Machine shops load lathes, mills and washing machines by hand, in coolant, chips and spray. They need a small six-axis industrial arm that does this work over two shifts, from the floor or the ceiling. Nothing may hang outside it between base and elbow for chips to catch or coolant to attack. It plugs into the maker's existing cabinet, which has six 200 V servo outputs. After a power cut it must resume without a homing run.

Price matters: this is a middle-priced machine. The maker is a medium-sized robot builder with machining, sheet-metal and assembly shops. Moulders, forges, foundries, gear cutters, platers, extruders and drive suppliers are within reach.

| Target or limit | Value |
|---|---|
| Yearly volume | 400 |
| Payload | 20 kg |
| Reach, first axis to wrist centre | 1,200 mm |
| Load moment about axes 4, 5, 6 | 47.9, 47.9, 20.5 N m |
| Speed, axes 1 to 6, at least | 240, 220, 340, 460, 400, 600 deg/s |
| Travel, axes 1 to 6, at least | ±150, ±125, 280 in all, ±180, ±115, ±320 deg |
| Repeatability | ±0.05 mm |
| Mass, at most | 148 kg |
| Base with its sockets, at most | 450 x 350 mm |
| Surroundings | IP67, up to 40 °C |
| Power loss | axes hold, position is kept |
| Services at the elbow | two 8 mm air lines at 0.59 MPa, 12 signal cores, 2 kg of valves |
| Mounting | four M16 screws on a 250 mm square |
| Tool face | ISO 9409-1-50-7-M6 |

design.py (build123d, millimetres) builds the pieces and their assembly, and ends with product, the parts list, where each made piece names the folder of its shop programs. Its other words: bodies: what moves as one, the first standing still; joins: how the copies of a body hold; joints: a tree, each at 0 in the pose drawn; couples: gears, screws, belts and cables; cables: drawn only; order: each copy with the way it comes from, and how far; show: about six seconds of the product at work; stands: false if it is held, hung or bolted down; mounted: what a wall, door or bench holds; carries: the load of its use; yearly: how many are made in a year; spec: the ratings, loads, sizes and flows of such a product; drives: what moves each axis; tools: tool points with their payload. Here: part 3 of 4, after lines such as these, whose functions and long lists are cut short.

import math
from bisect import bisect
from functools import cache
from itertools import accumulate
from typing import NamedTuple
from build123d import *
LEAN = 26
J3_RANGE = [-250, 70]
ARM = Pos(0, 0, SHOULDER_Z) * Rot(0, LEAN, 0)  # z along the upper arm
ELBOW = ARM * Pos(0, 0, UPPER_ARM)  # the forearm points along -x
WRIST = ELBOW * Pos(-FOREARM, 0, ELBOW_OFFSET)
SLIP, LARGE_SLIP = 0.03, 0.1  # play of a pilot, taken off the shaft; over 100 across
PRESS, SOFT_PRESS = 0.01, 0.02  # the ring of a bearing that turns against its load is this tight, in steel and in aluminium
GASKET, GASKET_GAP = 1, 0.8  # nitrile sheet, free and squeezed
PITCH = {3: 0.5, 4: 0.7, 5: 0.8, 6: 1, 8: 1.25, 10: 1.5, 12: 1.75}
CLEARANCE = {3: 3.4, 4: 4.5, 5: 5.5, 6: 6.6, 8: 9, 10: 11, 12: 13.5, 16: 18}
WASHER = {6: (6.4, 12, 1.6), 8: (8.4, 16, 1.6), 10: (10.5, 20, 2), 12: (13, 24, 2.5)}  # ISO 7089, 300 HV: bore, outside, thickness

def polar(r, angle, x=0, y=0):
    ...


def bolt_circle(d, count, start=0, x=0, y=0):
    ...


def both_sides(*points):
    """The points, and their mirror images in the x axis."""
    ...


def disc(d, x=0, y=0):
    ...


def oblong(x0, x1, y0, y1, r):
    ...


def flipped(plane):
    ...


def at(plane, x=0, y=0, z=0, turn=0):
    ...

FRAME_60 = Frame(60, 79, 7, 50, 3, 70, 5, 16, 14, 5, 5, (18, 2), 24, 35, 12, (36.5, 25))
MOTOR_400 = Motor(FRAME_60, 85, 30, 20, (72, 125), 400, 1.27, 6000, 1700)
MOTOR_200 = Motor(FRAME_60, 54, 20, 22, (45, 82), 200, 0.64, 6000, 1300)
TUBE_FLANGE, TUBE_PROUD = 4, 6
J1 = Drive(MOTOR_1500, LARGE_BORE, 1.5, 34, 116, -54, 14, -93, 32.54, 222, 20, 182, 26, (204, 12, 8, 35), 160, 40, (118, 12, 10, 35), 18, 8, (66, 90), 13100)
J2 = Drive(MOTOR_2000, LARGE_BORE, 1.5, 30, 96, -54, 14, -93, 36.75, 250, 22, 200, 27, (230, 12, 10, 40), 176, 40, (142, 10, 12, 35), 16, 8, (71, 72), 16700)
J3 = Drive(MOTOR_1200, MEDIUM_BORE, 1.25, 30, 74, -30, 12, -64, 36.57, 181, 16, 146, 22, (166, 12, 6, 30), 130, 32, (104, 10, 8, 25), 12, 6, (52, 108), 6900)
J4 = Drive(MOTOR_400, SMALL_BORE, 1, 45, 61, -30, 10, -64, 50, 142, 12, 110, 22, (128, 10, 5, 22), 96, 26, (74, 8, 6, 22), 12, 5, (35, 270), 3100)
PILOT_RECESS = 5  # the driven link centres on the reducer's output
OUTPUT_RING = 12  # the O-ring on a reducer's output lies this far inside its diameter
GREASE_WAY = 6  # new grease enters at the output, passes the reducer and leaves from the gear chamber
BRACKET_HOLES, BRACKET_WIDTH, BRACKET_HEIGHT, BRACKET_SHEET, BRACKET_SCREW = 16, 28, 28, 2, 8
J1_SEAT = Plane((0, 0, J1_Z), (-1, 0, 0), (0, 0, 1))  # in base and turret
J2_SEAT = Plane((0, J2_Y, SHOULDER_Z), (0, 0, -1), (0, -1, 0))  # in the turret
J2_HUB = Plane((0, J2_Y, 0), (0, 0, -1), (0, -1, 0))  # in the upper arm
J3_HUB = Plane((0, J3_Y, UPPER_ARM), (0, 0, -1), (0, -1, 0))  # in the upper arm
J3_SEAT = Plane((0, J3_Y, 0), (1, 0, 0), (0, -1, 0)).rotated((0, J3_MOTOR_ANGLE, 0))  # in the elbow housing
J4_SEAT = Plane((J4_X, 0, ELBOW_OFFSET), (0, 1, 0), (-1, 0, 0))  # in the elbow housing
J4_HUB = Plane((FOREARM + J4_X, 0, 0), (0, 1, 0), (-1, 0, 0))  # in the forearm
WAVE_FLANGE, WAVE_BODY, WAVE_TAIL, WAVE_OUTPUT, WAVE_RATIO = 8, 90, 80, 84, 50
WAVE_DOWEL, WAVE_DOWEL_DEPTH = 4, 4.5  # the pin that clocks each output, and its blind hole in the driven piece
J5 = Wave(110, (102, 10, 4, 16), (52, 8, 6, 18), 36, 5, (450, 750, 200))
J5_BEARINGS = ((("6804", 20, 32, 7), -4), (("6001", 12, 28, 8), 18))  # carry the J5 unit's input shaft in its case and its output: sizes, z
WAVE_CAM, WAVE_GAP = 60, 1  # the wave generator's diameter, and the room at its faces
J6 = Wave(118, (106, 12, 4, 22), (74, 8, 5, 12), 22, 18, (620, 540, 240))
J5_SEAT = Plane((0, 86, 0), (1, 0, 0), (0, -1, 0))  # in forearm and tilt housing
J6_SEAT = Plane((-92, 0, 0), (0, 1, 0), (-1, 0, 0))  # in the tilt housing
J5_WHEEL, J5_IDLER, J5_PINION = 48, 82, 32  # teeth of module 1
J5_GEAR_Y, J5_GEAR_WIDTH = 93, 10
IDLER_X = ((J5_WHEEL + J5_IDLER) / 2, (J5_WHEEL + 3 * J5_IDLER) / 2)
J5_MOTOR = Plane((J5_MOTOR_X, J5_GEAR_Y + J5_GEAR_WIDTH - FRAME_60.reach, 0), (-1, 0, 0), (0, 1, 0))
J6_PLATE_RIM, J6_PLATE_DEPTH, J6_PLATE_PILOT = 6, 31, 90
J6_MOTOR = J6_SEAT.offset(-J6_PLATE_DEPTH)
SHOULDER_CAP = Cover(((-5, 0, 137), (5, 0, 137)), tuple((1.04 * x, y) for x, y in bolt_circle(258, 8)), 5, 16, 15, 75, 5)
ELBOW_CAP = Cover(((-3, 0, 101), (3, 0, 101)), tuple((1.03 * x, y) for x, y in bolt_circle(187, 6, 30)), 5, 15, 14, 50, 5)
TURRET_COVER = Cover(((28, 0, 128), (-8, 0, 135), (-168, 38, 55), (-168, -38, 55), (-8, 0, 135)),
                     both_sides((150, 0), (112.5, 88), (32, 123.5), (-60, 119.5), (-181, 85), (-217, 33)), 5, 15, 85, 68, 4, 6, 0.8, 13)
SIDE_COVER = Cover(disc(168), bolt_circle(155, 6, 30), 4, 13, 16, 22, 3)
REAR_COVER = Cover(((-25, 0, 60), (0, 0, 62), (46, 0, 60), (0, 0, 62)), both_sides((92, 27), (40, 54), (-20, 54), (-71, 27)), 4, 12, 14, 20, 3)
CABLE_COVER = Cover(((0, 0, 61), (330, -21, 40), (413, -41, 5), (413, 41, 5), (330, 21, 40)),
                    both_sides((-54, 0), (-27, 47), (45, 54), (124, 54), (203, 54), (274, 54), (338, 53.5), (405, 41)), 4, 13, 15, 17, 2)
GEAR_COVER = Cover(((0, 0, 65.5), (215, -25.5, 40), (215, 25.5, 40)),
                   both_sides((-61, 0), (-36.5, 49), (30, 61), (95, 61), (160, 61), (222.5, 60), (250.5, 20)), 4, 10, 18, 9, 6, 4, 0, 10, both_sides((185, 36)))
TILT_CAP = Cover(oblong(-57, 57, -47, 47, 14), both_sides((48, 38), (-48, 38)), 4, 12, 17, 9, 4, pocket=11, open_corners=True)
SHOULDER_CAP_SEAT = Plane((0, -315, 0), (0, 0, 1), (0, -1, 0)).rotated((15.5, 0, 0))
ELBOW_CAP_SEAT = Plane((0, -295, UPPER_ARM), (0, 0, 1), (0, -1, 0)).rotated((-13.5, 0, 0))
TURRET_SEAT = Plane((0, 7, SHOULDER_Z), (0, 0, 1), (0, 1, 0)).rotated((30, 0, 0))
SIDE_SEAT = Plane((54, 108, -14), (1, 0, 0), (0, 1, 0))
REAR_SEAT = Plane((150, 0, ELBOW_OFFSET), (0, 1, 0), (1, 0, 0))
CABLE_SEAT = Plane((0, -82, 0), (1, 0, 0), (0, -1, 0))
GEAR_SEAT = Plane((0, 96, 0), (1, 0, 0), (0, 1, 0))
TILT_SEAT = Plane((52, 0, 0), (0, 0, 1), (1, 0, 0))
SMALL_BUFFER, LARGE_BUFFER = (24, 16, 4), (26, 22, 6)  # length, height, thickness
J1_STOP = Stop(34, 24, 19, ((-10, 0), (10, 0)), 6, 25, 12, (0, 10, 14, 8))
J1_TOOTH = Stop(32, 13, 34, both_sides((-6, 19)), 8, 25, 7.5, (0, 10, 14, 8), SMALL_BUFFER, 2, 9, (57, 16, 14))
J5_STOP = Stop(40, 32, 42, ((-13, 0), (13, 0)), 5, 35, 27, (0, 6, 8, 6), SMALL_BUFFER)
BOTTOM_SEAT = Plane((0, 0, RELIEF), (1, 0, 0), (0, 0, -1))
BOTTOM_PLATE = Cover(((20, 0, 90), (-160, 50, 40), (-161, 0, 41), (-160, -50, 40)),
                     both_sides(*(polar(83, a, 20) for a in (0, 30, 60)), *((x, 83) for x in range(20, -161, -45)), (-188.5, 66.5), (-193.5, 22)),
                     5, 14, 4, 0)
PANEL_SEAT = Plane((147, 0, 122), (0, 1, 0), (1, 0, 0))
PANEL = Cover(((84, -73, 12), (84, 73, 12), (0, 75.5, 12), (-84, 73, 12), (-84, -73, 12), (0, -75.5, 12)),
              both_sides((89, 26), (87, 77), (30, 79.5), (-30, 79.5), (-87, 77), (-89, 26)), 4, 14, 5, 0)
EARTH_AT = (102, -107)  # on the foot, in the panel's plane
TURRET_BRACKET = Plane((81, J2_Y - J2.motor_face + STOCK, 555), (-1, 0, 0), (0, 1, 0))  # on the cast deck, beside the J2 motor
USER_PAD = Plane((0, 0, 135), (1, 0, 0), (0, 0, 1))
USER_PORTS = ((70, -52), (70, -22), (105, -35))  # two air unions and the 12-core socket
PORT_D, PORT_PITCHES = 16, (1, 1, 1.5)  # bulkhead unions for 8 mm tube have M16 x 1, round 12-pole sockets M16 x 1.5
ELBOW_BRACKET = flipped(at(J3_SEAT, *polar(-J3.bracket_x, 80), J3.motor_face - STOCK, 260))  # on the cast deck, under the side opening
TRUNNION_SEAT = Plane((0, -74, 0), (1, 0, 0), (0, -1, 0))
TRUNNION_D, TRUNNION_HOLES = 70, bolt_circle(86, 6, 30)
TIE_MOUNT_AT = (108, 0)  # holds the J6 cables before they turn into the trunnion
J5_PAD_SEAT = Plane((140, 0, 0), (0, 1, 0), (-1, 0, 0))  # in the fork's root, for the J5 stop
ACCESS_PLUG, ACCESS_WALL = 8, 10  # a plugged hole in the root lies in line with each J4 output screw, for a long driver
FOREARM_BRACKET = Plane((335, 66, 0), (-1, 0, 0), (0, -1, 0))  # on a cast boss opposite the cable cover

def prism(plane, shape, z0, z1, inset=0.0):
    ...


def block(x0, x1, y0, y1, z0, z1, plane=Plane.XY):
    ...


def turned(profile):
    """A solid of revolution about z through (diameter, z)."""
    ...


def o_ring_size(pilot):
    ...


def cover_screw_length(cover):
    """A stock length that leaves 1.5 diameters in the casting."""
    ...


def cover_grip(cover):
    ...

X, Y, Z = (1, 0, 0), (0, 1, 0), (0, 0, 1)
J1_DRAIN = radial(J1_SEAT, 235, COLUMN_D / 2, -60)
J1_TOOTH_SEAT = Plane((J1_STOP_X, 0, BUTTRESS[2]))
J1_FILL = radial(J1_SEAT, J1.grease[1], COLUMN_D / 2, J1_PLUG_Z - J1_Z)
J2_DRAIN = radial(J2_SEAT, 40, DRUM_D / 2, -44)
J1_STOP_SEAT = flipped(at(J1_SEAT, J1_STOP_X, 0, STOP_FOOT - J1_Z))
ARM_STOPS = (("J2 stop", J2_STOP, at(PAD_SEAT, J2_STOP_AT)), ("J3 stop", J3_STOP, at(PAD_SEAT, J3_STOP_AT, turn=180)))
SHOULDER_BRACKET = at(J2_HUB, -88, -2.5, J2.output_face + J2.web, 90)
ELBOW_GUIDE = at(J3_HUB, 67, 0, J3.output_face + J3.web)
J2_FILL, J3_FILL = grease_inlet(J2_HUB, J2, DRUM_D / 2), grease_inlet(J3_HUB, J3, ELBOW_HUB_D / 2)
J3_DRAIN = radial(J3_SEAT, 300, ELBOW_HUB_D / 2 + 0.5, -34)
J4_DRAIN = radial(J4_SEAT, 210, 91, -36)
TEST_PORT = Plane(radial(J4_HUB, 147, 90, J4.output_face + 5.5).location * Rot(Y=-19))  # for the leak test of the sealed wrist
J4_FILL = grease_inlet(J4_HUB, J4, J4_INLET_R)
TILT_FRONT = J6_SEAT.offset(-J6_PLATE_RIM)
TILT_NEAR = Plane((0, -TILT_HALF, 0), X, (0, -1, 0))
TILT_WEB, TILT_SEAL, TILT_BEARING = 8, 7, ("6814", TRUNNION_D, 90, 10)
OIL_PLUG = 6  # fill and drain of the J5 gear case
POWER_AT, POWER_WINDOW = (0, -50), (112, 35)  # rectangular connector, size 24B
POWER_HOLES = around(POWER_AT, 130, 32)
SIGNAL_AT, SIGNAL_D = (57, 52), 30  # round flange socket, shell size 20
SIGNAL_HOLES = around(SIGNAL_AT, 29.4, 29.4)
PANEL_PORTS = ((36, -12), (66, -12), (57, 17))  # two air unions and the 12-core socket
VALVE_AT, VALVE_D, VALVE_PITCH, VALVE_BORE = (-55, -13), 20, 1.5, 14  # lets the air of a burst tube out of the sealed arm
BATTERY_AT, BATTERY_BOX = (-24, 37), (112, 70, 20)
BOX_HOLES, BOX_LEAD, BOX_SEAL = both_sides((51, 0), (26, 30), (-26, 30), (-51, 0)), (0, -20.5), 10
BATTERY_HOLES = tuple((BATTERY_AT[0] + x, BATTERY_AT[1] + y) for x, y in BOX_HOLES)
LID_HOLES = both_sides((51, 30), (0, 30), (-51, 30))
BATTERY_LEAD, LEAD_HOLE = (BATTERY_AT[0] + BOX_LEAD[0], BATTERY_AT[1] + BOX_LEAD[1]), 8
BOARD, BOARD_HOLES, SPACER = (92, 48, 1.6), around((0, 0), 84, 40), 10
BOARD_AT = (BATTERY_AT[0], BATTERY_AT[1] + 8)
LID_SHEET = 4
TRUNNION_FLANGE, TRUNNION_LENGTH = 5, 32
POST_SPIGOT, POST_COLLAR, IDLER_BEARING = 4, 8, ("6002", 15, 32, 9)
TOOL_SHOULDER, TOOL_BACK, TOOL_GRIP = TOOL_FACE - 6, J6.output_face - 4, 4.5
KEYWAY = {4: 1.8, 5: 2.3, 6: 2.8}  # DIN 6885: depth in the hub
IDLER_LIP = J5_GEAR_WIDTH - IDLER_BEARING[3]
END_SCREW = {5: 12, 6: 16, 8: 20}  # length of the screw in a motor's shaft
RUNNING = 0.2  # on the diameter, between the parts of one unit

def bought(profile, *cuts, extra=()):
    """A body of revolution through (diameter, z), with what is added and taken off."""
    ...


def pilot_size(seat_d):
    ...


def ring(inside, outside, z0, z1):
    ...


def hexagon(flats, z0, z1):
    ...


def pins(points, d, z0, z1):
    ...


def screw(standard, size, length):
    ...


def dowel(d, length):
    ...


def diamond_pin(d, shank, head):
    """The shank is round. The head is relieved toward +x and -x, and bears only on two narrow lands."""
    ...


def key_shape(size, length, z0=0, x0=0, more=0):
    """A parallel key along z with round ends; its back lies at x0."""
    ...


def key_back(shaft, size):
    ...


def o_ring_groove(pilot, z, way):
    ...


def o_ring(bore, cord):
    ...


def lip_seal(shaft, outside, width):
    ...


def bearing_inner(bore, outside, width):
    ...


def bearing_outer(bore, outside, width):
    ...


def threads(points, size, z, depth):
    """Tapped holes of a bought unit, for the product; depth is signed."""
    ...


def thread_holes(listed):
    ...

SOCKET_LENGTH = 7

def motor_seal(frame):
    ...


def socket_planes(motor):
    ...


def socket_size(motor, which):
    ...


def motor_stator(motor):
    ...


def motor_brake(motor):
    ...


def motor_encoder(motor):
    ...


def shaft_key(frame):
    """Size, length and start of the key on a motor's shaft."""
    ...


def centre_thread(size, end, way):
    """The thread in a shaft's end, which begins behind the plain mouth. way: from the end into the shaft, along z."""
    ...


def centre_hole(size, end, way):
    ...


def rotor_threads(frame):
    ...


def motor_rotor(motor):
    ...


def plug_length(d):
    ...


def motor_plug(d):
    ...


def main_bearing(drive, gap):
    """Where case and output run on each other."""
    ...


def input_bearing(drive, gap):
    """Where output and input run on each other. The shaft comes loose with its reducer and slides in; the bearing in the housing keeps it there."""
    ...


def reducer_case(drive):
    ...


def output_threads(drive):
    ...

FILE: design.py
def reducer_output(drive):
    d, top, inner = pilot_size(drive.output), drive.output_face, input_bearing(drive, RUNNING)
    grease = [*pins([drive.grease_hole], GREASE_WAY, -drive.pilot_depth, top), Pos(*drive.grease_hole) * o_ring_groove(GREASE_WAY, top, -1)]
    return bought([*main_bearing(drive, 0), (d, top - 0.8), (d - 1.6, top), (drive.bore.tube, top), (drive.bore.tube, inner[-1][1]), *inner[::-1]],
                  *thread_holes(output_threads(drive)), *pins([drive.dowel_hole], drive.dowel, top - 8, top),
                  o_ring_groove(drive.output - OUTPUT_RING, top, -1), o_ring_groove(drive.bore.tube, top, -1), *grease)


def centre_key(drive):
    return drive.bore.key, drive.gear_width, drive.gear_floor + 1


def reducer_input(drive):
    race, (_, d, _, width), bore = input_bearing(drive, 0), drive.bore.bearing, drive.bore.tube + 3
    end = drive.gear_floor - width
    return bought([(bore, end), (d - 1, end), (d + PRESS, end + 0.5), (d + PRESS, drive.gear_floor), (d - 0.01, drive.gear_floor), (d - 0.01, drive.gear_top),
                   (race[0][0], drive.gear_top), *race[1:], (bore, race[-1][1])],
                  key_shape(*centre_key(drive), key_back(d, drive.bore.key)))


# Strain-wave units of the wrist.
def wave_race(gap):
    d, g = WAVE_OUTPUT - SLIP + gap, gap / 2
    return [(d, 2 - g), (d + 2.5, 2 - g), (d + 2.5, 7 + g), (d, 7 + g)]


def wave_case(wave):
    tail, body_d, top, race = WAVE_TAIL - SLIP, WAVE_BODY - SLIP, wave.output_face - PILOT_RECESS - 1, wave_race(RUNNING)
    if wave is J5:
        (_, _, outside, width), z = J5_BEARINGS[0]
        inside = [(outside + 10, race[0][1]), (outside + 10, z + width), (outside, z + width), (outside, z), (outside - 3, z), (outside - 3, -wave.tail)]
        groove = o_ring_groove(WAVE_BODY, WAVE_FLANGE, -1)
    else:
        inside, groove = [(WAVE_CAM + RUNNING, race[0][1]), (WAVE_CAM + RUNNING, -wave.tail + 1), (WAVE_CAM + 2, -wave.tail)], o_ring_groove(WAVE_TAIL, 0, 1)
    return bought([(tail - 1, -wave.tail), (tail, -wave.tail + 0.5), (tail, 0), (wave.case, 0), (wave.case, WAVE_FLANGE), (body_d, WAVE_FLANGE),
                   (body_d, top - 0.5), (body_d - 1, top), (race[0][0], top), *race[:0:-1], *inside], groove, *pins(wave.case_holes, CLEARANCE[4], 0, WAVE_FLANGE))


def wave_threads(wave):
    return threads(wave.output_holes, wave.output_bolts[2], wave.output_face, -11)


J6_CUP = 10  # the floor of the J6 flexspline


def wave_output(wave):
    d, top = WAVE_OUTPUT - SLIP, wave.output_face
    (_, _, outside, width), z = J5_BEARINGS[1]
    cup = [(0, z + width + 1), (outside - 4, z + width + 1), (outside - 4, z + width), (outside, z + width), (outside, z)] if wave is J5 else [(0, J6_CUP)]
    return bought([(WAVE_CAM + RUNNING, 2), *wave_race(0)[1:], (d, top - 0.5), (d - 1, top), (0, top), *cup, (WAVE_CAM + RUNNING, cup[-1][1])],
                  *thread_holes(wave_threads(wave)), *pins([wave.dowel_hole], WAVE_DOWEL, top - 6, top),
                  *[o_ring_groove(WAVE_OUTPUT - OUTPUT_RING, top, -1)] * (wave is J5))


WHEEL_Z = J5_SEAT.origin.Y - J5_GEAR_Y  # the wheel's shoulder on the J5 input
WHEEL_END = WHEEL_Z - J5_GEAR_WIDTH + 0.5
WHEEL_THREAD = centre_thread(FRAME_60.end_screw, WHEEL_END, 1)
WHEEL_KEY = (FRAME_60.key, 8, WHEEL_Z - J5_GEAR_WIDTH + 1)


def j5_wave_generator():
    """One with the input shaft, whose shoulders lie between its two bearings."""
    ((_, back, _, back_width), back_z), ((_, front, _, front_width), front_z) = J5_BEARINGS
    d, end, low = FRAME_60.shaft, WHEEL_END, back_z + back_width
    return bought([(0, end), (d - 0.01, end), (d - 0.01, WHEEL_Z), (back + PRESS, WHEEL_Z), (back + PRESS, low), (back + 3, low), (back + 3, low + WAVE_GAP),
                   (WAVE_CAM, low + WAVE_GAP), (WAVE_CAM, front_z - WAVE_GAP), (front + 4, front_z - WAVE_GAP), (front + 4, front_z), (front + PRESS, front_z),
                   (front + PRESS, front_z + front_width), (0, front_z + front_width)],
                  key_shape(*WHEEL_KEY, key_back(d, FRAME_60.key)), *centre_hole(FRAME_60.end_screw, end, 1))


def j6_wave_generator():
    """Its hub is clamped between the shoulder of the motor's shaft and an end washer."""
    frame = FRAME_60
    shoulder, washer, low, high = frame.shoulder - J6_PLATE_DEPTH, frame.washer_seat - J6_PLATE_DEPTH, 2 - J6.tail, J6_CUP - WAVE_GAP
    return bought([(frame.shaft, shoulder), (frame.hub, shoulder), (frame.hub, low), (WAVE_CAM, low), (WAVE_CAM, high - 0.5), (WAVE_CAM - 1, high),
                   (frame.washer[0] + 3, high), (frame.washer[0] + 3, washer), (frame.shaft, washer)],
                  block(0, frame.shaft / 2 + KEYWAY[frame.key], -frame.key / 2, frame.key / 2, shoulder, washer))


# Connectors and the battery: z = 0 is the face that they lie on.
CONNECTOR_BACK, PORT_THREAD, VALVE_THREAD, BOX_COLLAR = 16, 24, 10, 9
UNION_COLLAR = (24, 2.5)  # diameter, height
CELL_X = tuple(15.5 * (k - 2.5) for k in range(6))
CELL_D, CELL_LENGTH, CELL_BAY, BOX_FLOOR = 14.3, 50.3, 14.6, 5.3
BOX_THREADS = threads(LID_HOLES, 3, BATTERY_BOX[2], -9) + threads(BOX_HOLES, 4, 0, 10)


def power_socket():
    with BuildPart() as part:
        with BuildSketch():
            RectangleRounded(140, 43, 4)
            with Locations(*[(x - POWER_AT[0], y - POWER_AT[1]) for x, y in POWER_HOLES]):
                Circle(CLEARANCE[4] / 2, mode=Mode.SUBTRACT)
        extrude(amount=4)
        with BuildSketch():
            RectangleRounded(120, 43, 5)
        extrude(amount=24)
        with BuildSketch():
            RectangleRounded(POWER_WINDOW[0] - 1, POWER_WINDOW[1] - 1, 3)
        extrude(amount=-CONNECTOR_BACK)
        with BuildSketch(Plane.XY.offset(24)):
            RectangleRounded(*POWER_WINDOW, 3)
            RectangleRounded(104, 27, 2, mode=Mode.SUBTRACT)
        extrude(amount=-14, mode=Mode.SUBTRACT)
        with BuildSketch(Plane.XY.offset(24)):
            with Locations(*[(x, 0) for x in (-37, -22, -7)]), GridLocations(7, 13, 2, 2):
                Circle(2)
            with Locations((8, 0), (23, 0)), GridLocations(4, 6, 3, 4):
                Circle(0.8)
        extrude(amount=-8, mode=Mode.SUBTRACT)
    return part.part


def signal_socket():
    d = SIGNAL_D - 1
    return bought([(0, -CONNECTOR_BACK), (d, -CONNECTOR_BACK), (d, 18), (d - 4, 18), (d - 4, 6), (0, 6)],
                  *pins([(x - SIGNAL_AT[0], y - SIGNAL_AT[1]) for x, y in SIGNAL_HOLES], CLEARANCE[3], 0, 3),
                  extra=[prism(Plane.XY, oblong(-19, 19, -19, 19, 4), 0, 3)])


def air_union():
    """It takes an 8 mm tube at each end, and seals on the wall by an O-ring in its collar."""
    collar, high = UNION_COLLAR
    return bought([(8, -PORT_THREAD), (PORT_D, -PORT_THREAD), (PORT_D, 0), (collar, 0), (collar, high), (15, high), (15, 16), (8, 16), (8, -1), (6, -1), (6, -7),
                   (8, -7)], o_ring_groove(PORT_D, 0, 1), extra=[hexagon(19, high, 7) - prism(Plane.XY, disc(10), 0, 7)])


def user_socket():
    return bought([(0, -PORT_THREAD), (PORT_D, -PORT_THREAD), (PORT_D, 0), (14, 0), (14, 14), (10, 14), (10, 6), (0, 6)], extra=[hexagon(19, 0, 4)])


def relief_valve():
    """Shut, with its outlets round the cap."""
    return bought([(VALVE_BORE, -VALVE_THREAD), (VALVE_D, -VALVE_THREAD), (VALVE_D, 0), (22, 0), (22, 22), (19, 24), (0, 24), (0, 7), (VALVE_BORE, 7)],
                  *(prism(Plane.XZ.rotated((0, 0, turn)), disc(8, 0, 14), -12, 12) for turn in (0, 90)),
                  extra=[hexagon(24, 0, 6) - prism(Plane.XY, disc(VALVE_D - 2), 0, 6)])


def battery_box():
    length, width, height = BATTERY_BOX
    with BuildPart() as box:
        with BuildSketch():
            RectangleRounded(length, width, 5)
        extrude(amount=height)
        add(pins([BOX_LEAD], LEAD_HOLE - 0.4, -BOX_COLLAR, 0))
        add([block(x - CELL_BAY / 2, x + CELL_BAY / 2, -CELL_LENGTH / 2, CELL_LENGTH / 2, BOX_FLOOR, height) for x in CELL_X] + thread_holes(BOX_THREADS),
            mode=Mode.SUBTRACT)
    return box.part


def cell():
    return bought([(0, 0), (13.5, 0), (CELL_D, 0.5), (CELL_D, 48.6), (13.5, 49.1), (5.1, 49.1), (5.1, CELL_LENGTH), (0, CELL_LENGTH)])


def thin_nut():
    with BuildPart() as nut:
        add(hexagon(24, 0, 8))
        add(turned([(0, 0), (24, 0), (28, 1.2), (28, 6.8), (24, 8), (0, 8)]), mode=Mode.INTERSECT)
        Cylinder(PORT_D / 2, 18, mode=Mode.SUBTRACT)
    return nut.part


TIE_MOUNT_FLOOR = 3


def tie_mount():
    with BuildPart() as mount:
        with BuildSketch():
            RectangleRounded(22, 15, 2)
            Circle(CLEARANCE[4] / 2, mode=Mode.SUBTRACT)
        extrude(amount=9)
        add([*pins([(0, 0)], 9, TIE_MOUNT_FLOOR, 9), block(-4.5, 4.5, -8, 8, 5.5, 7.5)], mode=Mode.SUBTRACT)
    return mount.part


def spacer():
    return bought([(0, -5), (3, -5), (3, 0), (0, 0)], *pins([(0, 0)], 3, SPACER - 7, SPACER), extra=[hexagon(5.5, 0, SPACER)])


# ================================================================ what goes where
PIECES, SHAPES, PLACES, BODIES = {}, {}, {}, {"base": []}
JOINS, JOINTS, COUPLES, DRIVES, ORDER = [], [], [], [], []
WHITE, GEAR_STEEL = "#f4f4f2 paint", "case-hardening steel 16MnCr5"
CASTING = "aluminium A356"  # heat treated to T6 before it is machined
# Black screws are class 12.9. Every screw is set with thread locker, and every thread through a sealed wall with sealant; neither is drawn
# Grease, oil, cable ties, sleeves, earth lugs and the plugs on the encoder board are not drawn


def piece(name, shape, **entry):
    PIECES[name], SHAPES[name] = entry, shape
    return name


def made(name, material, finish):
    """A piece that the maker makes: its function and its folder bear its name."""
    folder = name.lower().replace(" ", "_")
    return piece(name, globals()["make_" + folder], folder=folder, material=material, finish=finish)


def fit(name, body_name, place):
    """Puts a copy of a piece on a body, and gives the copy's name."""
    PLACES.setdefault(name, []).append(place.location if isinstance(place, Plane) else place)
    BODIES.setdefault(body_name, []).append(copy := f"{name}-{len(PLACES[name])}")
    return copy


def placed(name):
    shape = SHAPES[name]()
    return [place * shape for place in PLACES[name]]


def on(link, plane):
    """A link's plane, in the robot's coordinates."""
    return Plane(link * plane.location)


def put(copies, way, travel, *out):
    """A step of the order. out: the way on from there, for what lies deep."""
    return {"put": [copies] if isinstance(copies, str) else copies, **({"path": [way * travel, *out]} if out else {"from": way, "travel": travel})}


def group(name, first, *rest):
    ORDER.append({"group": name, "steps": [{"put": [first] if isinstance(first, str) else first}, *rest]})
    return "@" + name


def screws(body_name, plane, points, size, length, standard="ISO4762", finish="blackened steel", out=()):
    """Screws whose heads bear on the plane, as a step of the order."""
    name = {"ISO4762": "Cap screw", "ISO7380": "Button screw", "ISO4026": "Plug",
            "ISO10642": "Countersunk plug"}[standard] + f" M{size}x{length}" + " stainless" * (finish == "stainless steel")
    piece(name, lambda: screw(standard, size, length), bought=f"{standard} M{size}x{length}", finish=finish)
    return put([fit(name, body_name, at(plane, x, y)) for x, y in points], plane.z_dir, length + 2, *out)


def fit_washer(body_name, plane, size, outside, thickness, standard):
    name = piece(f"Washer M{size}x{outside}", lambda: bought(ring(CLEARANCE[size], outside, 0, thickness)), bought=f"{standard} washer M{size}",
                 material="mild steel S235", finish="zinc steel")
    return put(fit(name, body_name, plane), plane.z_dir, 15)


def fit_end_washer(body_name, plane, frame):
    """It bears on a hub and stands clear of the shaft's end, so it is hardened."""
    size, (outside, thickness) = frame.end_screw, frame.washer
    name = piece(f"Washer M{size}x{outside}", lambda: bought(ring(CLEARANCE[size], outside, 0, thickness)),
                 bought=f"hardened plain washer {CLEARANCE[size]}x{outside}x{thickness}, 45 HRC", material="steel C45", finish="blackened steel")
    return put(fit(name, body_name, plane), plane.z_dir, 15)


def fit_key(body_name, plane, shaft, size, length, start):
    name = piece(f"Key {size}x{length}", lambda: bought_key(size, length), bought=f"DIN 6885 A parallel key {size}x{size}x{length}", material="steel C45",
                 finish="steel")
    return put(fit(name, body_name, at(plane, key_back(shaft, size), 0, start)), plane.x_dir, 10)


def bought_key(size, length):
    with BuildPart() as part:
        add(key_shape(size, length))
    return part.part


def fit_o_ring(body_name, plane, pilot, travel):
    """An O-ring in a face groove that lies under the plane."""
    bore, cord = o_ring_size(pilot)
    name = piece(f"O-ring {bore}x{cord}", lambda: o_ring(bore, cord), bought=f"ORING {bore}x{cord}", material="rubber NBR", finish="black rubber")
    return put(fit(name, body_name, plane.offset(-0.39 * cord)), plane.z_dir, travel)


def fit_seal(body_name, plane, housing, shaft, outside, width, travel):
    name = piece(f"Oil seal {shaft}x{outside}x{width}", lambda: lip_seal(shaft, outside, width), bought=f"radial shaft seal {shaft}x{outside}x{width} NBR",
                 material="rubber NBR", finish="black rubber")
    JOINS.append([copy := fit(name, body_name, plane), housing, "press"])
    return put(copy, plane.z_dir, travel)


def bearing_rings(sizes, title="Bearing", **entry):
    number, bore, outside, width = sizes
    entry = {"bought": f"ball bearing {number}-2RS C3 {bore}x{outside}x{width}", "material": "bearing steel 100Cr6", "finish": "steel", **entry}
    return [piece(f"{title} {number} {part} ring", lambda shape=shape: shape(bore, outside, width), grams=round(share * 0.0044 * (outside ** 2 - bore ** 2) * width),
                  **entry) for part, shape, share in (("inner", bearing_inner, 0.3), ("outer", bearing_outer, 0.7))]


def fit_bearing(plane, sizes, bodies, tight, holder, way, travel):
    """bodies: of the inner and the outer ring; tight: the ring that is pressed to holder, while the other is a push fit."""
    copies = [fit(name, body_name, plane) for name, body_name in zip(bearing_rings(sizes), bodies)]
    JOINS.append([copies[tight == "outer"], holder, "press"])
    return put(copies, way, travel)


def fit_dowel(body_name, plane, point, d, depth, proud, holder):
    name = piece(f"Dowel {d}x{depth + proud}", lambda: dowel(d, depth + proud), bought=f"ISO2338 {d}x{depth + proud}")
    JOINS.append([copy := fit(name, body_name, at(plane, *point, -depth)), holder, "press"])
    return put(copy, plane.z_dir, depth + 2)


def fit_diamond_pin(body_name, face, point, d, depth, proud, holder):
    """It clocks a link on a reducer's output and leaves the centring to the pilot: its reliefs look toward and away from the joint's axis."""
    name = piece(f"Diamond pin {d}x{depth + proud:g}", lambda: diamond_pin(d, depth, proud), material="bearing steel 100Cr6", finish="steel",
                 bought=f"diamond locating pin, hardened and ground, press-in shank {d} m6 x {depth}, relieved head {d} e7 x {proud}")
    JOINS.append([copy := fit(name, body_name, at(face, *point, -depth)), holder, "press"])
    return put(copy, face.z_dir, depth + 2)


def fit_bracket(body_name, plane):
    copy = fit(made("Cable bracket", "steel DC01", "zinc steel"), body_name, plane)
    ORDER.extend([put(copy, plane.z_dir, 10), screws(body_name, plane.offset(BRACKET_SHEET), both_sides((0, BRACKET_HOLES / 2)), 4, BRACKET_SCREW)])

def fit_stop(name, stop, body_name, plane, holder):
    """The steps that put a block on its dowel; its buffers are bonded to it aside."""
    copy, (x, d, depth, proud) = fit(made(name, "steel C45", "blackened steel"), body_name, plane), stop.dowel
    if stop.buffer:
        pad, bonding = made("Small buffer" if stop.buffer is SMALL_BUFFER else "Large buffer", "rubber NBR", "black rubber"), []
        for side in (1, -1):
            flank = on(plane.location, at(stop.flank(side, stop.height - stop.buffer[1] / 2), stop.buffer_x))
            JOINS.append([buffer := fit(pad, body_name, Plane(flank.origin, flank.x_dir, flank.y_dir * side)), copy, "glue"])
            bonding.append(put(buffer, flank.y_dir * side, 10))
        copy = group(name, copy, *bonding)
    return [fit_dowel(body_name, plane, (x, 0), d, depth, proud, holder), put(copy, plane.z_dir, 20),
            screws(body_name, plane.offset(stop.grip), stop.holes, stop.screw, stop.screw_length)]


def fit_plug(body_name, plane):
    ORDER.append(screws(body_name, plane.offset(-1.5), [(0, 0)], 10, 10, "ISO4026", "stainless steel"))


def hinge(name, on_body, moves, plane, axis, limits=None):
    JOINTS.append({"name": name, "type": "hinge", "on": on_body, "moves": moves, "at": plane.origin, "axis": axis, **({"range": limits} if limits else {})})


def mesh(follower, driver, teeth, driver_teeth, copies):
    COUPLES.append({"follows": follower, "drive": driver, "ratio": -driver_teeth / teeth, "between": copies})


def drive_entry(joint, motor_copies, motor, ratio, efficiency, lasting, peak, speed):
    """The motor's torque through the gearing, and three times that for speeding up; neither above what the reducer bears (lasting, peak).
    The controller's speed is within the motor's top speed."""
    torque = math.floor(motor.torque * ratio * efficiency)
    DRIVES.append({"joint": joint, "by": motor_copies, "rated": min(torque, lasting), "peak": min(3 * torque, peak), "speed": min(speed, 6 * motor.top_rpm // ratio),
                   "brake": True})


def fit_motor(body_name, rotor_body, plane, motor, turn=0):
    """A servo motor with its seals and key: the copies of stator, rotor, brake and encoder, and the steps that follow them."""
    frame, title, turning = motor.frame, f"Motor {motor.watts} W", at(plane, turn=turn)
    unit = (f"AC servo motor {frame.square} frame 200 V {motor.watts} W {motor.torque} Nm with 24 V brake and 23-bit absolute encoder, "
            f"robot type with a short shaft {frame.shaft}x{frame.washer_seat - 0.5:g}, top speed {motor.top_rpm}/min")
    parts = (("stator", motor_stator, 0.55, "dark grey paint"), ("rotor", motor_rotor, 0.21, "steel"), ("brake", motor_brake, 0.2, "#55585c paint"),
             ("encoder", motor_encoder, 0.04, "black plastic"))
    copies = []
    for part, shape, share, finish in parts:
        name = piece(f"{title} {part}", lambda shape=shape: shape(motor), bought=unit, finish=finish, grams=round(share * motor.grams),
                     **({"threads": rotor_threads(frame)} if part == "rotor" else {}))
        copies.append(fit(name, rotor_body, turning) if part == "rotor" else fit(name, body_name, plane))
    seal = motor_seal(frame)
    return copies, [fit_seal(body_name, plane.offset(frame.pilot_depth - seal[2]), copies[0], *seal, 45), fit_o_ring(body_name, plane, frame.pilot, 45),
                    fit_key(rotor_body, turning, frame.shaft, *shaft_key(frame))]


PLUG_ENDS, PLUG_AMPS = {}, {22: 46, 14: 25, 12: 10}


def fit_motor_plugs(joint, body_name, plane, motor, copies, out=0):
    for which, (socket, holder) in enumerate(zip(socket_planes(motor), (copies[0], copies[3]))):
        d, where = socket_size(motor, which), on(plane.location, socket)
        name = piece(f"Motor plug {d}", lambda d=d: motor_plug(d), bought=f"keyed round cable plug, size {d}, {PLUG_AMPS[d]} A, IP67", material="PA6-GF30",
                     finish="black plastic", grams=round(d ** 3 / 400))
        JOINS.append([copy := fit(name, body_name, where), holder, "press"])  # it is pushed on and locked by its coupling ring
        ORDER.append(put(copy, where.z_dir, SOCKET_LENGTH + 1, *([-plane.z_dir * out] if out else [])))
        PLUG_ENDS[joint, which] = [body_name, where.offset(plug_length(d)).origin, -where.z_dir]


def fit_shaft_end(rotor_body, plane, frame):
    """The washer and screw that clamp a hub against the shoulder of a motor's shaft."""
    return [fit_end_washer(rotor_body, plane.offset(frame.washer_seat), frame),
            screws(rotor_body, plane.offset(frame.washer_seat + frame.washer[1]), [(0, 0)], frame.end_screw, END_SCREW[frame.end_screw], "ISO7380")]


def fit_geared_motor(joint, body_name, plane, motor, turn, out):
    """A motor with its pinion, built aside and screwed in; gives the copies of the motor and of the pinion."""
    frame, rotor_body, turning = motor.frame, joint + " rotor", at(plane, turn=turn)
    copies, seals = fit_motor(body_name, rotor_body, plane, motor, turn)
    gear = fit(made(joint + " pinion", GEAR_STEEL, "steel"), rotor_body, turning)
    unit = group(joint + " motor", copies, *seals, put(gear, plane.z_dir, 40), *fit_shaft_end(rotor_body, turning, frame))
    ORDER.extend([put(unit, -plane.z_dir, out), screws(body_name, flipped(plane.offset(-frame.flange)), bolt_circle(frame.bolt_circle, 4, 45), frame.bolt,
                                                       frame.bolt_length, out=[-plane.z_dir * out])])
    return copies, gear


def fit_hollow_reducer(joint, drive, tube, housing, housing_body, link_body, plane, hub):
    """Seal, input shaft, reducer and cable tube. The bearing is pressed on while the bare shaft stands on an anvil, and the reducer is lowered over that shaft.
    plane: the seat in the housing; hub: the same in the driven link."""
    kind = "hollow strain wave reducer" if drive is J4 else "hollow cycloidal reducer"
    unit, input_body, bore = f"{kind} {drive.case} mm, ratio {drive.ratio}, with main bearing", joint + " input", drive.bore
    entry = dict(bought=unit, material="alloy steel 42CrMo4", finish="steel")
    case = fit(piece(joint + " reducer case", lambda: reducer_case(drive), grams=round(0.32 * drive.grams), **entry), housing_body, plane)
    output = fit(piece(joint + " reducer output", lambda: reducer_output(drive), grams=round(0.61 * drive.grams), threads=output_threads(drive), **entry),
                 link_body, hub)
    shaft = fit(piece(joint + " reducer input", lambda: reducer_input(drive), grams=round(0.07 * drive.grams), **entry), input_body, plane)
    gear = fit(made(joint + " centre gear", GEAR_STEEL, "steel"), input_body, plane)
    up, face = plane.z_dir, hub.offset(drive.output_face)
    ORDER.append(fit_seal(housing_body, plane.offset(drive.seal_top - bore.seal[1]), housing, bore.tube, *bore.seal, 100))
    geared = group(joint + " input shaft", shaft, fit_key(input_body, plane, bore.bearing[1], *centre_key(drive)), put(gear, -up, 35),
                   fit_bearing(plane.offset(drive.gear_floor - bore.bearing[3]), bore.bearing, (input_body, housing_body), "inner", shaft, -up, 15))
    built = group(joint + " reducer", [case, output], fit_o_ring(housing_body, flipped(plane), drive.pilot, 40),
                  fit_diamond_pin(link_body, face, drive.dowel_hole, drive.dowel, 8, 6, output), fit_o_ring(link_body, face, drive.output - OUTPUT_RING, 12),
                  fit_o_ring(link_body, face, bore.tube, 12), fit_o_ring(link_body, at(face, *drive.grease_hole), GREASE_WAY, 12))
    ORDER.extend([put(geared, up, 100), put(built, up, 50), screws(housing_body, plane.offset(drive.case_flange), drive.case_holes, *drive.case_bolts[2:]),
                  put(fit(made(tube, "steel C45", "steel"), link_body, hub), up, 150),
                  screws(link_body, face.offset(TUBE_FLANGE), drive.tube_holes, bore.screw, 10)])
    return output, shaft, gear


def fit_hollow_motor(joint, drive, reducer, housing_body, plane, axis, rating, out):
    """The motor of a hollow joint, and how it turns the joint."""
    output, shaft, gear = reducer
    motor_plane = at(plane, drive.offset, 0, drive.motor_face)
    copies, small = fit_geared_motor(joint, housing_body, motor_plane, drive.motor, 0 if drive.pinion % 2 else 180 / drive.pinion, out)
    fit_motor_plugs(joint, housing_body, motor_plane, drive.motor, copies, out * (drive is J4))
    fit_bracket(housing_body, on(ELBOW, ELBOW_BRACKET) if drive is J3 else flipped(at(plane, drive.bracket_x, 0, drive.motor_face)))
    hinge(joint + " input", housing_body, joint + " input", plane.offset(drive.gear_top), axis)
    hinge(joint + " rotor", housing_body, joint + " rotor", motor_plane, axis)
    way = 1 if drive is J3 else -1  # the J3 case turns with the joint, round a fixed output
    COUPLES.append({"follows": joint + " input", "drive": joint, "ratio": way * drive.ratio, "between": [shaft, output], "unit": True})
    mesh(joint + " rotor", joint + " input", drive.pinion, drive.gear, [small, gear])
    drive_entry(joint, copies[:2], drive.motor, drive.total, *rating)


def washered_screws(body_name, plane, points, size, length, out=()):
    """Screws whose heads would sink into a casting: two steps of the order."""
    bore, outside, thickness = WASHER[size]
    name = piece(f"Hardened washer M{size}", lambda: bought(ring(bore, outside, 0, thickness)), bought=f"ISO7089 M{size}", finish="blackened steel")
    return [put([fit(name, body_name, at(plane, x, y)) for x, y in points], plane.z_dir, 10, *out),
            screws(body_name, plane.offset(thickness), points, size, length, out=out)]


def fit_output_screws(drive, link_body, hub, *out):
    """out: the way by which they are fed in through a cover's opening; the driver comes straight along each."""
    ORDER.extend(washered_screws(link_body, hub.offset(drive.output_face + drive.web), drive.output_holes, *drive.output_bolts[2:], out))


def fit_gasket(name, body_name, plane):
    return put(fit(made(name, "rubber NBR", "grey rubber"), body_name, plane.offset((GASKET_GAP - GASKET) / 2)), plane.z_dir, 30)


def fit_cover(name, gasket_name, cover, body_name, plane, material=CASTING):
    seal = fit_gasket(gasket_name, body_name, plane)
    lid = fit(made(name, material, WHITE), body_name, plane.offset(GASKET_GAP))
    standard = "ISO7380" if cover is BOTTOM_PLATE else "ISO4762"
    return [seal, put(lid, plane.z_dir, 60), screws(body_name, plane.offset(cover_grip(cover)), cover.holes, cover.screw, cover_screw_length(cover), standard,
                                                    "stainless steel")]


def male_thread(d, pitch, length):
    return [{"male": True, "d": d, "pitch": pitch, "from": [0, 0, 0], "to": [0, 0, -length]}]


def fit_ports(body_name, plane, points):
    """The steps that fit two air unions, each with its O-ring, and the 12-core socket."""
    union = piece("Air union", air_union, bought="push-in bulkhead union for 8 mm tube, M16x1, 1 MPa", material="brass C360", finish="nickel", grams=36,
                  threads=male_thread(PORT_D, PORT_PITCHES[0], PORT_THREAD))
    socket = piece("User socket", user_socket, bought="12-pole round panel socket, M16x1.5, 30 V 1.5 A, IP67", material="brass C360", finish="nickel", grams=28,
                   threads=male_thread(PORT_D, PORT_PITCHES[2], PORT_THREAD))
    *air, signals = (at(plane, *point) for point in points)
    units = [group(f"{body_name} air union {number}", fit(union, body_name, port), fit_o_ring(body_name, flipped(port), PORT_D, PORT_THREAD + 2))
             for number, port in enumerate(air, 1)]
    return [put(unit, plane.z_dir, PORT_THREAD + 2) for unit in (*units, fit(socket, body_name, signals))]


def fit_wave(joint, wave, case_body, case_plane, output_body, input_body):
    """The copies of case, output and wave generator; J5's unit has an input shaft, and the rings of its two bearings follow."""
    unit = f"strain wave reducer size 25, ratio {WAVE_RATIO}, {wave.case} mm flange, with crossed roller bearing" + " and input shaft in two ball bearings" * (wave is J5)
    entry = dict(bought=unit, material="alloy steel 42CrMo4", finish="#4a4c50 paint")
    generator, more = (j5_wave_generator, {"threads": WHEEL_THREAD}) if wave is J5 else (j6_wave_generator, {})
    copies = [fit(piece(joint + " reducer case", lambda: wave_case(wave), grams=wave.grams[0], **entry), case_body, case_plane),
              fit(piece(joint + " reducer output", lambda: wave_output(wave), grams=wave.grams[1], threads=wave_threads(wave), **entry), output_body, case_plane),
              fit(piece(joint + " wave generator", generator, grams=wave.grams[2], **more, **entry), input_body, case_plane)]
    for (sizes, z), holder in zip(J5_BEARINGS * (wave is J5), (case_body, output_body)):
        copies += [fit(name, body_name, case_plane.offset(z)) for name, body_name in zip(bearing_rings(sizes, "J5 input bearing", bought=unit), (input_body, holder))]
    return copies


ACROSS = Vector(0, -1, 0)  # J2, J3 and J5 tip forward about it
ALONG = on(ELBOW, J4_SEAT).z_dir

# ---------------------------------------------------------------- J1
base = fit(made("Base", CASTING, WHITE), "base", Location())
ORDER.append({"put": [base]})
hinge("J1", "base", "turret", J1_SEAT, Z, [-170, 170])
j1_reducer = fit_hollow_reducer("J1", J1, "Large cable tube", base, "base", "turret", J1_SEAT, J1_SEAT)
fit_hollow_motor("J1", J1, j1_reducer, "base", J1_SEAT, Z, (0.75, 490, 1225, 270), 280)
ORDER.extend(fit_stop("J1 tooth", J1_TOOTH, "base", J1_TOOTH_SEAT, base))
turret = fit(made("Turret", CASTING, WHITE), "turret", Location())
ORDER.append(put(group("turret", turret, *fit_stop("J1 stop", J1_STOP, "turret", J1_STOP_SEAT, turret)), Z, 80))
fit_output_screws(J1, "turret", J1_SEAT, Vector(Z) * 110, TURRET_SEAT.z_dir * 200)
fit_bracket("turret", TURRET_BRACKET)

# ---------------------------------------------------------------- J2
j2_hub, j3_hub = on(ARM, J2_HUB), on(ARM, J3_HUB)
hinge("J2", "turret", "upper arm", J2_SEAT, ACROSS, [-140 + LEAN, 140 + LEAN])  # 140 to each side of upright
j2_reducer = fit_hollow_reducer("J2", J2, "Large cable tube", turret, "turret", "upper arm", J2_SEAT, j2_hub)
fit_hollow_motor("J2", J2, j2_reducer, "turret", J2_SEAT, ACROSS, (0.8, 980, 2450, 250), 280)
upper_arm = fit(made("Upper arm", CASTING, WHITE), "upper arm", ARM)
arm_stops = [step for name, stop, plane in ARM_STOPS for step in fit_stop(name, stop, "upper arm", on(ARM, plane), upper_arm)]
ORDER.append(put(group("upper arm", upper_arm, *arm_stops), ACROSS, 80))
fit_output_screws(J2, "upper arm", j2_hub)
fit_bracket("upper arm", on(ARM, SHOULDER_BRACKET))
fit_bracket("upper arm", on(ARM, ELBOW_GUIDE))

# ---------------------------------------------------------------- J3 and J4: the elbow housing is built aside
j3_seat, j4_seat, j4_hub = on(ELBOW, J3_SEAT), on(ELBOW, J4_SEAT), on(WRIST, J4_HUB)
elbow, begun = fit(made("Elbow housing", CASTING, WHITE), "elbow", ELBOW), len(ORDER)
hinge("J3", "upper arm", "elbow", j3_seat, ACROSS, J3_RANGE)
hinge("J4", "elbow", "forearm", j4_seat, ALONG, [-210, 210])
j3_reducer = fit_hollow_reducer("J3", J3, "J3 cable tube", elbow, "elbow", "upper arm", j3_seat, j3_hub)
fit_hollow_motor("J3", J3, j3_reducer, "elbow", j3_seat, ACROSS, (0.8, 265, 662, 380), 280)
j4_reducer = fit_hollow_reducer("J4", J4, "J4 cable tube", elbow, "elbow", "forearm", j4_seat, j4_hub)
fit_hollow_motor("J4", J4, j4_reducer, "elbow", j4_seat, ALONG, (0.75, 140, 281, 520), 240)
aside, ORDER[begun:] = [step for step in ORDER[begun:] if "group" not in step], [step for step in ORDER[begun:] if "group" in step]
ORDER.append(put(group("elbow", elbow, *aside), -ACROSS, 80))
fit_output_screws(J3, "upper arm", j3_hub)
forearm = fit(made("Forearm", CASTING, WHITE), "forearm", WRIST)
ORDER.append(put(forearm, ALONG, 60))
fit_output_screws(J4, "forearm", j4_hub, ALONG * 85, ACROSS * 150)
ORDER.append(screws("forearm", on(WRIST, J5_PAD_SEAT).offset(-1), J4.output_holes, ACCESS_PLUG, 8, "ISO4026", "stainless steel"))
fit_bracket("forearm", on(WRIST, FOREARM_BRACKET))

# ---------------------------------------------------------------- J5
j5_seat, j5_motor, trunnion_seat, tilt_near = (on(WRIST, plane) for plane in (J5_SEAT, J5_MOTOR, TRUNNION_SEAT, TILT_NEAR))
gear_plane = on(WRIST, flipped(J5_SEAT)).offset(-WHEEL_Z)
hinge("J5", "forearm", "tilt", j5_seat, ACROSS, [-130, 130])
ORDER.extend(fit_stop("J5 stop", J5_STOP, "forearm", on(WRIST, J5_PAD_SEAT), forearm))
tilt = fit(made("Tilt housing", CASTING, WHITE), "tilt", WRIST)
trunnion = fit(made("J5 trunnion", "stainless steel 304", "stainless steel"), "forearm", trunnion_seat)
tilt_unit = group("tilt housing", tilt, fit_diamond_pin("tilt", flipped(j5_seat.offset(J5.output_face)), J5.dowel_hole, WAVE_DOWEL, WAVE_DOWEL_DEPTH, 4.5, tilt),
                  fit_bearing(tilt_near.offset(-TILT_SEAL - TILT_BEARING[3] - 1), TILT_BEARING, ("forearm", "tilt"), "outer", tilt, ACROSS, 25),
                  fit_seal("tilt", tilt_near.offset(-TILT_SEAL), tilt, *TILT_BEARING[1:3], TILT_SEAL, 15),
                  *fit_cover("Tilt cap", "Tilt gasket", TILT_CAP, "tilt", on(WRIST, TILT_SEAT)))
j5_reducer = fit_wave("J5", J5, "forearm", j5_seat, "tilt", "J5 input")
j5_unit = group("J5 reducer", j5_reducer, fit_o_ring("forearm", j5_seat.offset(WAVE_FLANGE), WAVE_BODY, 35),
                fit_key("J5 input", j5_seat, FRAME_60.shaft, *WHEEL_KEY),
                fit_o_ring("tilt", j5_seat.offset(J5.output_face), WAVE_OUTPUT - OUTPUT_RING, 12))
piece("Tie mount", tie_mount, bought="screw-down cable tie mount 22 x 15 for M4", material="PA6", finish="black plastic", grams=2)
wheel = fit(made("J5 wheel", GEAR_STEEL, "steel"), "J5 input", gear_plane)
ORDER.extend([put(tilt_unit, ALONG, 160), put(j5_unit, -ACROSS, 60), screws("forearm", flipped(j5_seat), J5.case_holes, *J5.bolts[2:]),
              *washered_screws("tilt", j5_seat.offset(J5.output_face + TILT_WEB), J5.output_holes, *J5.output_bolts[2:]),
              fit_o_ring("forearm", trunnion_seat, TRUNNION_D + 2, 15), put(trunnion, ACROSS, 45),
              screws("forearm", trunnion_seat.offset(TRUNNION_FLANGE), TRUNNION_HOLES, 4, 10),
              put(fit("Tie mount", "forearm", at(trunnion_seat, *TIE_MOUNT_AT)), ACROSS, 15),
              screws("forearm", trunnion_seat.offset(TIE_MOUNT_FLOOR), [TIE_MOUNT_AT], 4, 8, "ISO7380"),
              put(wheel, -ACROSS, 20), fit_end_washer("J5 input", gear_plane.offset(J5_GEAR_WIDTH), FRAME_60),
              screws("J5 input", gear_plane.offset(J5_GEAR_WIDTH + FRAME_60.washer[1]), [(0, 0)], FRAME_60.end_screw, 12, "ISO7380")])
hinge("J5 input", "forearm", "J5 input", j5_seat, ACROSS)
COUPLES.append({"follows": "J5 input", "drive": "J5", "ratio": -WAVE_RATIO, "between": [j5_reducer[2], j5_reducer[1]], "unit": True})
driver = ("J5 input", J5_WHEEL, wheel)
for number, x in enumerate(IDLER_X, 1):
    name, centre = f"J5 idler {number}", at(gear_plane, x)
    post = fit(made("Idler post", "steel C45", "steel"), "forearm", centre.offset(WHEEL_Z))
    idler = fit(made("J5 idler", GEAR_STEEL, "steel"), name, at(centre, turn=180 / J5_IDLER * (number % 2)))
    unit = group(name, idler, fit_bearing(centre.offset(IDLER_LIP), IDLER_BEARING, ("forearm", name), "outer", idler, -ACROSS, 15))
    ORDER.extend([put(post, -ACROSS, 20), put(unit, -ACROSS, 20), fit_washer("forearm", centre.offset(J5_GEAR_WIDTH), 6, 18, 1.6, "ISO 7093 large"),
                  screws("forearm", centre.offset(J5_GEAR_WIDTH + 1.6), [(0, 0)], 6, 30, "ISO7380")])
    hinge(name, "forearm", name, centre, ACROSS)
    mesh(name, driver[0], J5_IDLER, driver[1], [idler, driver[2]])
    driver = (name, J5_IDLER, idler)
j5_copies, j5_pinion = fit_geared_motor("J5", "forearm", j5_motor, MOTOR_400, 180 / J5_PINION, 200)
fit_motor_plugs("J5", "forearm", j5_motor, MOTOR_400, j5_copies)
hinge("J5 rotor", "forearm", "J5 rotor", j5_motor, ACROSS)
mesh("J5 rotor", driver[0], J5_PINION, J5_IDLER, [j5_pinion, driver[2]])
drive_entry("J5", j5_copies[:2], MOTOR_400, WAVE_RATIO * J5_WHEEL / J5_PINION, 0.7, 72, 127, 450)

# ---------------------------------------------------------------- J6
j6_seat, j6_motor = on(WRIST, J6_SEAT), on(WRIST, J6_MOTOR)
hinge("J6", "tilt", "flange", j6_seat, ALONG, [-360, 360])
j6_copies, j6_seals = fit_motor("tilt", "J6 rotor", j6_motor, MOTOR_200)
j6_reducer = fit_wave("J6", J6, "tilt", j6_seat, "flange", "J6 rotor")
j6_unit = group("J6 motor", j6_copies, *j6_seals, put(fit(made("J6 motor plate", "aluminium 6061-T6", "#6b6e72 paint"), "tilt", j6_seat), ALONG, 40),
                screws("tilt", flipped(j6_motor.offset(-FRAME_60.flange)), bolt_circle(FRAME_60.bolt_circle, 4, 45), FRAME_60.bolt, FRAME_60.bolt_length),
                put(j6_reducer[2], ALONG, 35), *fit_shaft_end("J6 rotor", j6_motor, FRAME_60))
j6_gearing = group("J6 reducer", j6_reducer[:2], fit_o_ring("tilt", flipped(j6_seat), WAVE_TAIL, 25),
                   fit_diamond_pin("flange", j6_seat.offset(J6.output_face), J6.dowel_hole, WAVE_DOWEL, 6, 4, j6_reducer[1]))
tool_flange = fit(made("Tool flange", "alloy steel 42CrMo4", "blackened steel"), "flange", j6_seat)
ORDER.extend([fit_o_ring("tilt", on(WRIST, TILT_FRONT), J6_PLATE_PILOT, 10), put(j6_unit, ALONG, 140), put(j6_gearing, ALONG, 35),
              screws("tilt", j6_seat.offset(WAVE_FLANGE), J6.case_holes, *J6.bolts[2:]),
              put(tool_flange, ALONG, 15), screws("flange", j6_seat.offset(J6.output_face + TOOL_GRIP), J6.output_holes, *J6.output_bolts[2:])])
fit_motor_plugs("J6", "tilt", j6_motor, MOTOR_200, j6_copies)
hinge("J6 rotor", "tilt", "J6 rotor", j6_motor, ALONG)
COUPLES.append({"follows": "J6 rotor", "drive": "J6", "ratio": -WAVE_RATIO, "between": [j6_reducer[2], j6_reducer[1]], "unit": True})
drive_entry("J6", j6_copies[:2], MOTOR_200, WAVE_RATIO, 0.75, 72, 127, 700)

# ---------------------------------------------------------------- the connector panel is built aside
panel_steps = fit_cover("Connector panel", "Panel gasket", PANEL, "base", PANEL_SEAT, "aluminium 5052-H32")
panel_out, panel_in = PANEL_SEAT.offset(cover_grip(PANEL)), PANEL_SEAT.offset(GASKET_GAP)
box_plane, board_plane = at(panel_out, *BATTERY_AT, GASKET_GAP), flipped(at(panel_in, *BOARD_AT)).offset(SPACER)
lid_plane = box_plane.offset(BATTERY_BOX[2] + GASKET_GAP)
piece("Power socket", power_socket, material="aluminium A380", finish="grey paint", grams=390,
      bought="modular rectangular bulkhead connector, size 24B, 3 x 4 contacts 40 A and 2 x 12 contacts 10 A, 250 V, IP67 with its flange gasket")
piece("Relief valve", relief_valve, bought="pressure relief valve M20x1.5, bore 14, opens outward at 0.01 MPa, IP67", material="brass C360", finish="nickel",
      grams=60, threads=male_thread(VALVE_D, VALVE_PITCH, VALVE_THREAD))
piece("Encoder socket", signal_socket, bought="17-pole round flange socket, shell 20, 50 V 3 A, IP67 with its flange gasket", material="aluminium 6061-T6",
      finish="nickel", grams=45)
piece("Battery box", battery_box, bought="battery box for 6 separate AA cells, each on its own pair of leads through a sealed collar", material="PA6-GF30",
      finish="black plastic", grams=70, threads=BOX_THREADS)
piece("Cell", cell, bought="CELL AA", finish="#7a3fa0 plastic")  # ER14505, lithium thionyl chloride, 3.6 V, of AA size
piece("Lock nut", thin_nut, bought="ISO4035 M16x1", finish="stainless steel")
piece("Socket lock nut", thin_nut, bought="ISO4035 M16x1.5", finish="stainless steel")
piece("Board spacer", spacer, bought="hexagon spacer M3 x 10, male and female", material="brass C360", finish="nickel", grams=2,
      threads=male_thread(3, PITCH[3], 5) + threads([(0, 0)], 3, SPACER, -7))
panel_unit = group(
    "panel", panel_steps[1]["put"],
    put(fit("Power socket", "base", at(panel_out, *POWER_AT)), X, 25), screws("base", panel_out.offset(4), POWER_HOLES, 4, 10, finish="stainless steel"),
    put(fit("Encoder socket", "base", at(panel_out, *SIGNAL_AT)), X, 25), screws("base", panel_out.offset(3), SIGNAL_HOLES, 3, 8, finish="stainless steel"),
    *fit_ports("base", panel_out, PANEL_PORTS), put(fit("Relief valve", "base", at(panel_out, *VALVE_AT)), X, VALVE_THREAD + 2),
    put([fit(name, "base", flipped(at(panel_in, *point, turn=30))) for name, point in zip(("Lock nut", "Lock nut", "Socket lock nut"), PANEL_PORTS)],
        board_plane.z_dir, PORT_THREAD),
    fit_gasket("Battery box gasket", "base", box_plane.offset(-GASKET_GAP)),
    put(fit("Battery box", "base", box_plane), X, 15), screws("base", flipped(panel_in), [(x, -y) for x, y in BATTERY_HOLES], 4, 14, finish="stainless steel"),
    put([fit("Board spacer", "base", at(board_plane, x, y, -SPACER)) for x, y in BOARD_HOLES], board_plane.z_dir, 10),
    put(fit(made("Encoder board", "FR4", "green plastic"), "base", board_plane), board_plane.z_dir, 10),
    screws("base", board_plane.offset(BOARD[2]), BOARD_HOLES, 3, 6, finish="stainless steel"),
    put([fit("Cell", "base", box_plane.location * Pos(x, CELL_LENGTH / 2, BOX_FLOOR + CELL_D / 2) * Rot(X=90)) for x in CELL_X], X, 25),
    fit_gasket("Battery lid gasket", "base", lid_plane.offset(-GASKET_GAP)),
    put(fit(made("Battery lid", "aluminium 5052-H32", WHITE), "base", lid_plane), X, 10),
    screws("base", lid_plane.offset(LID_SHEET), LID_HOLES, 3, 12, finish="stainless steel"))
ORDER.extend([panel_steps[0], put(panel_unit, X, 60), panel_steps[2], *fit_ports("elbow", on(ELBOW, USER_PAD), USER_PORTS)])
ORDER.extend([fit_washer("base", at(PANEL_SEAT, *EARTH_AT), 8, 16, 1.6, "DIN 126 plain"),
              screws("base", PANEL_SEAT.offset(1.6), [EARTH_AT], 8, 12, finish="stainless steel")])

# ---------------------------------------------------------------- grease plugs and covers
for body_name, link, ports in (("base", Location(), (J1_DRAIN,)), ("turret", Location(), (J1_FILL.offset(-3), J2_DRAIN)), ("upper arm", ARM, (J2_FILL, J3_FILL)),
                               ("elbow", ELBOW, (J3_DRAIN, J4_DRAIN)), ("forearm", WRIST, (J4_FILL,))):
    for port in ports:
        fit_plug(body_name, on(link, port))
ORDER.append(screws("forearm", on(WRIST, TEST_PORT), [(0, 0)], 10, 16, "ISO10642"))
for name, gasket_name, cover, body_name, plane in (
        ("Turret cover", "Turret gasket", TURRET_COVER, "turret", TURRET_SEAT),
        ("Shoulder cap", "Shoulder gasket", SHOULDER_CAP, "upper arm", on(ARM, SHOULDER_CAP_SEAT)),
        ("Elbow cap", "Elbow cap gasket", ELBOW_CAP, "upper arm", on(ARM, ELBOW_CAP_SEAT)),
        ("Elbow side cover", "Elbow side gasket", SIDE_COVER, "elbow", on(ELBOW, SIDE_SEAT)),
        ("Elbow rear cover", "Elbow rear gasket", REAR_COVER, "elbow", on(ELBOW, REAR_SEAT)),
        ("Cable cover", "Cable gasket", CABLE_COVER, "forearm", on(WRIST, CABLE_SEAT)),
        ("Gear cover", "Gear gasket", GEAR_COVER, "forearm", on(WRIST, GEAR_SEAT))):
    ORDER.extend(fit_cover(name, gasket_name, cover, body_name, plane))
ORDER.append(screws("forearm", on(WRIST, GEAR_SEAT).offset(GASKET_GAP + GEAR_COVER.height), GEAR_COVER.ports, OIL_PLUG, 8, "ISO4026", "stainless steel"))
ORDER.extend(fit_cover("Bottom plate", "Bottom gasket", BOTTOM_PLATE, "base", BOTTOM_SEAT, "aluminium 5052-H32"))

# ================================================================ the harness
# In the joints the cores lie loose and greased in braided sleeves, inside a PTFE liner that covers the bore and both ends of each tube; neither is drawn
# The bundle is tied to a bracket on each side of every joint, so that no twist reaches a plug. It twists over 0.4 m at J1 and, with the loop in the shoulder,
# 0.5 m at J2. J3 twists all 0.7 m from the shoulder's bracket, through a loose guide in the elbow hub. A coil in the forearm takes J4, loops in the cheek J5.
LINKS = {"base": Location(), "turret": Location(), "upper arm": ARM, "elbow": ELBOW, "forearm": WRIST, "tilt": WRIST}


def station(body_name, point, way):
    plane = on(LINKS[body_name], Plane(point, z_dir=way))
    return [body_name, plane.origin, plane.z_dir]


def local(body_name, *rows):
    return [station(body_name, *row) for row in rows]


def strand(stations, r, angle, lay=0):
    """One cable's points in a bundle: it keeps its place r from the middle, and turns by lay along the upper arm, over the BEAM_STEPS stations after SHOULDER_TIE."""
    side, points = Plane((0, 0, 0), z_dir=stations[0][2]).x_dir, []
    for k, (body_name, point, way) in enumerate(stations):
        side, (u, v) = (side - way * side.dot(way)).normalized(), polar(r, angle + lay * min(max(k - SHOULDER_TIE, 0) / BEAM_STEPS, 1))
        points.append([body_name, point + side * u + way.cross(side) * v, way])
    return points


TO_TURRET = [*local("base", ((52, 0, 150), (-1, 0, 0)), ((15, 0, 165), (-1, 0, 1)), ((0, 0, 202), Z)),
             *local("turret", ((0, 0, 364), Z), ((13, 0, 395), (1, 0, 1)), ((45, 0, 409), (1, 0, 0.1)), ((77, -2, 425), (1, -0.15, 1)),
                    ((89, -11, 461), (0, -0.4, 1)), ((89, -48, 548), Z), ((89, -48, 562), Z))]
TO_SHOULDER = [*TO_TURRET,
               *local("turret", ((91, -37, 604), (-0.3, 0.45, 0.95)), ((55, -11, 628), (-1, 0.35, -0.05)), ((10, -21, 610), (-1, -1, -1)),
                      ((0, -58, 595), (0, -1, 0))),
               *local("upper arm", ((0, -222, 0), (0, -1, 0)), ((0, -252, -12), (0, -1, -1)), ((0, -264, -42), (0, 0, -1)), ((12, -264, -70), (1, 0, -1)),
                      ((40, -264, -82), X), ((68, -264, -70), (1, 0, 1)), ((80, -264, -42), Z))]
TRUNK = [*TO_SHOULDER,
         *local("upper arm", ((25, -259, 80), Z), ((25, -259, 100), Z), ((-5, -266, 210), (-0.35, -0.1, 1)), ((-30, -274, 320), Z),
                ((-15, -277, 440), (0.2, 0, 1)), ((0, -277, 560), Z), ((0, -277, 585), Z), ((0, -265, 613), (0, 1, 1)), ((0, -237, 625), Y)),
         *local("elbow", ((0, -96, 0), Y))]
SHOULDER_TIE, BEAM_STEPS = len(TO_SHOULDER) + 1, 4
J3_MIDDLE = sum(J3_RANGE) / 2  # the bundle is laid so that it hangs untwisted here
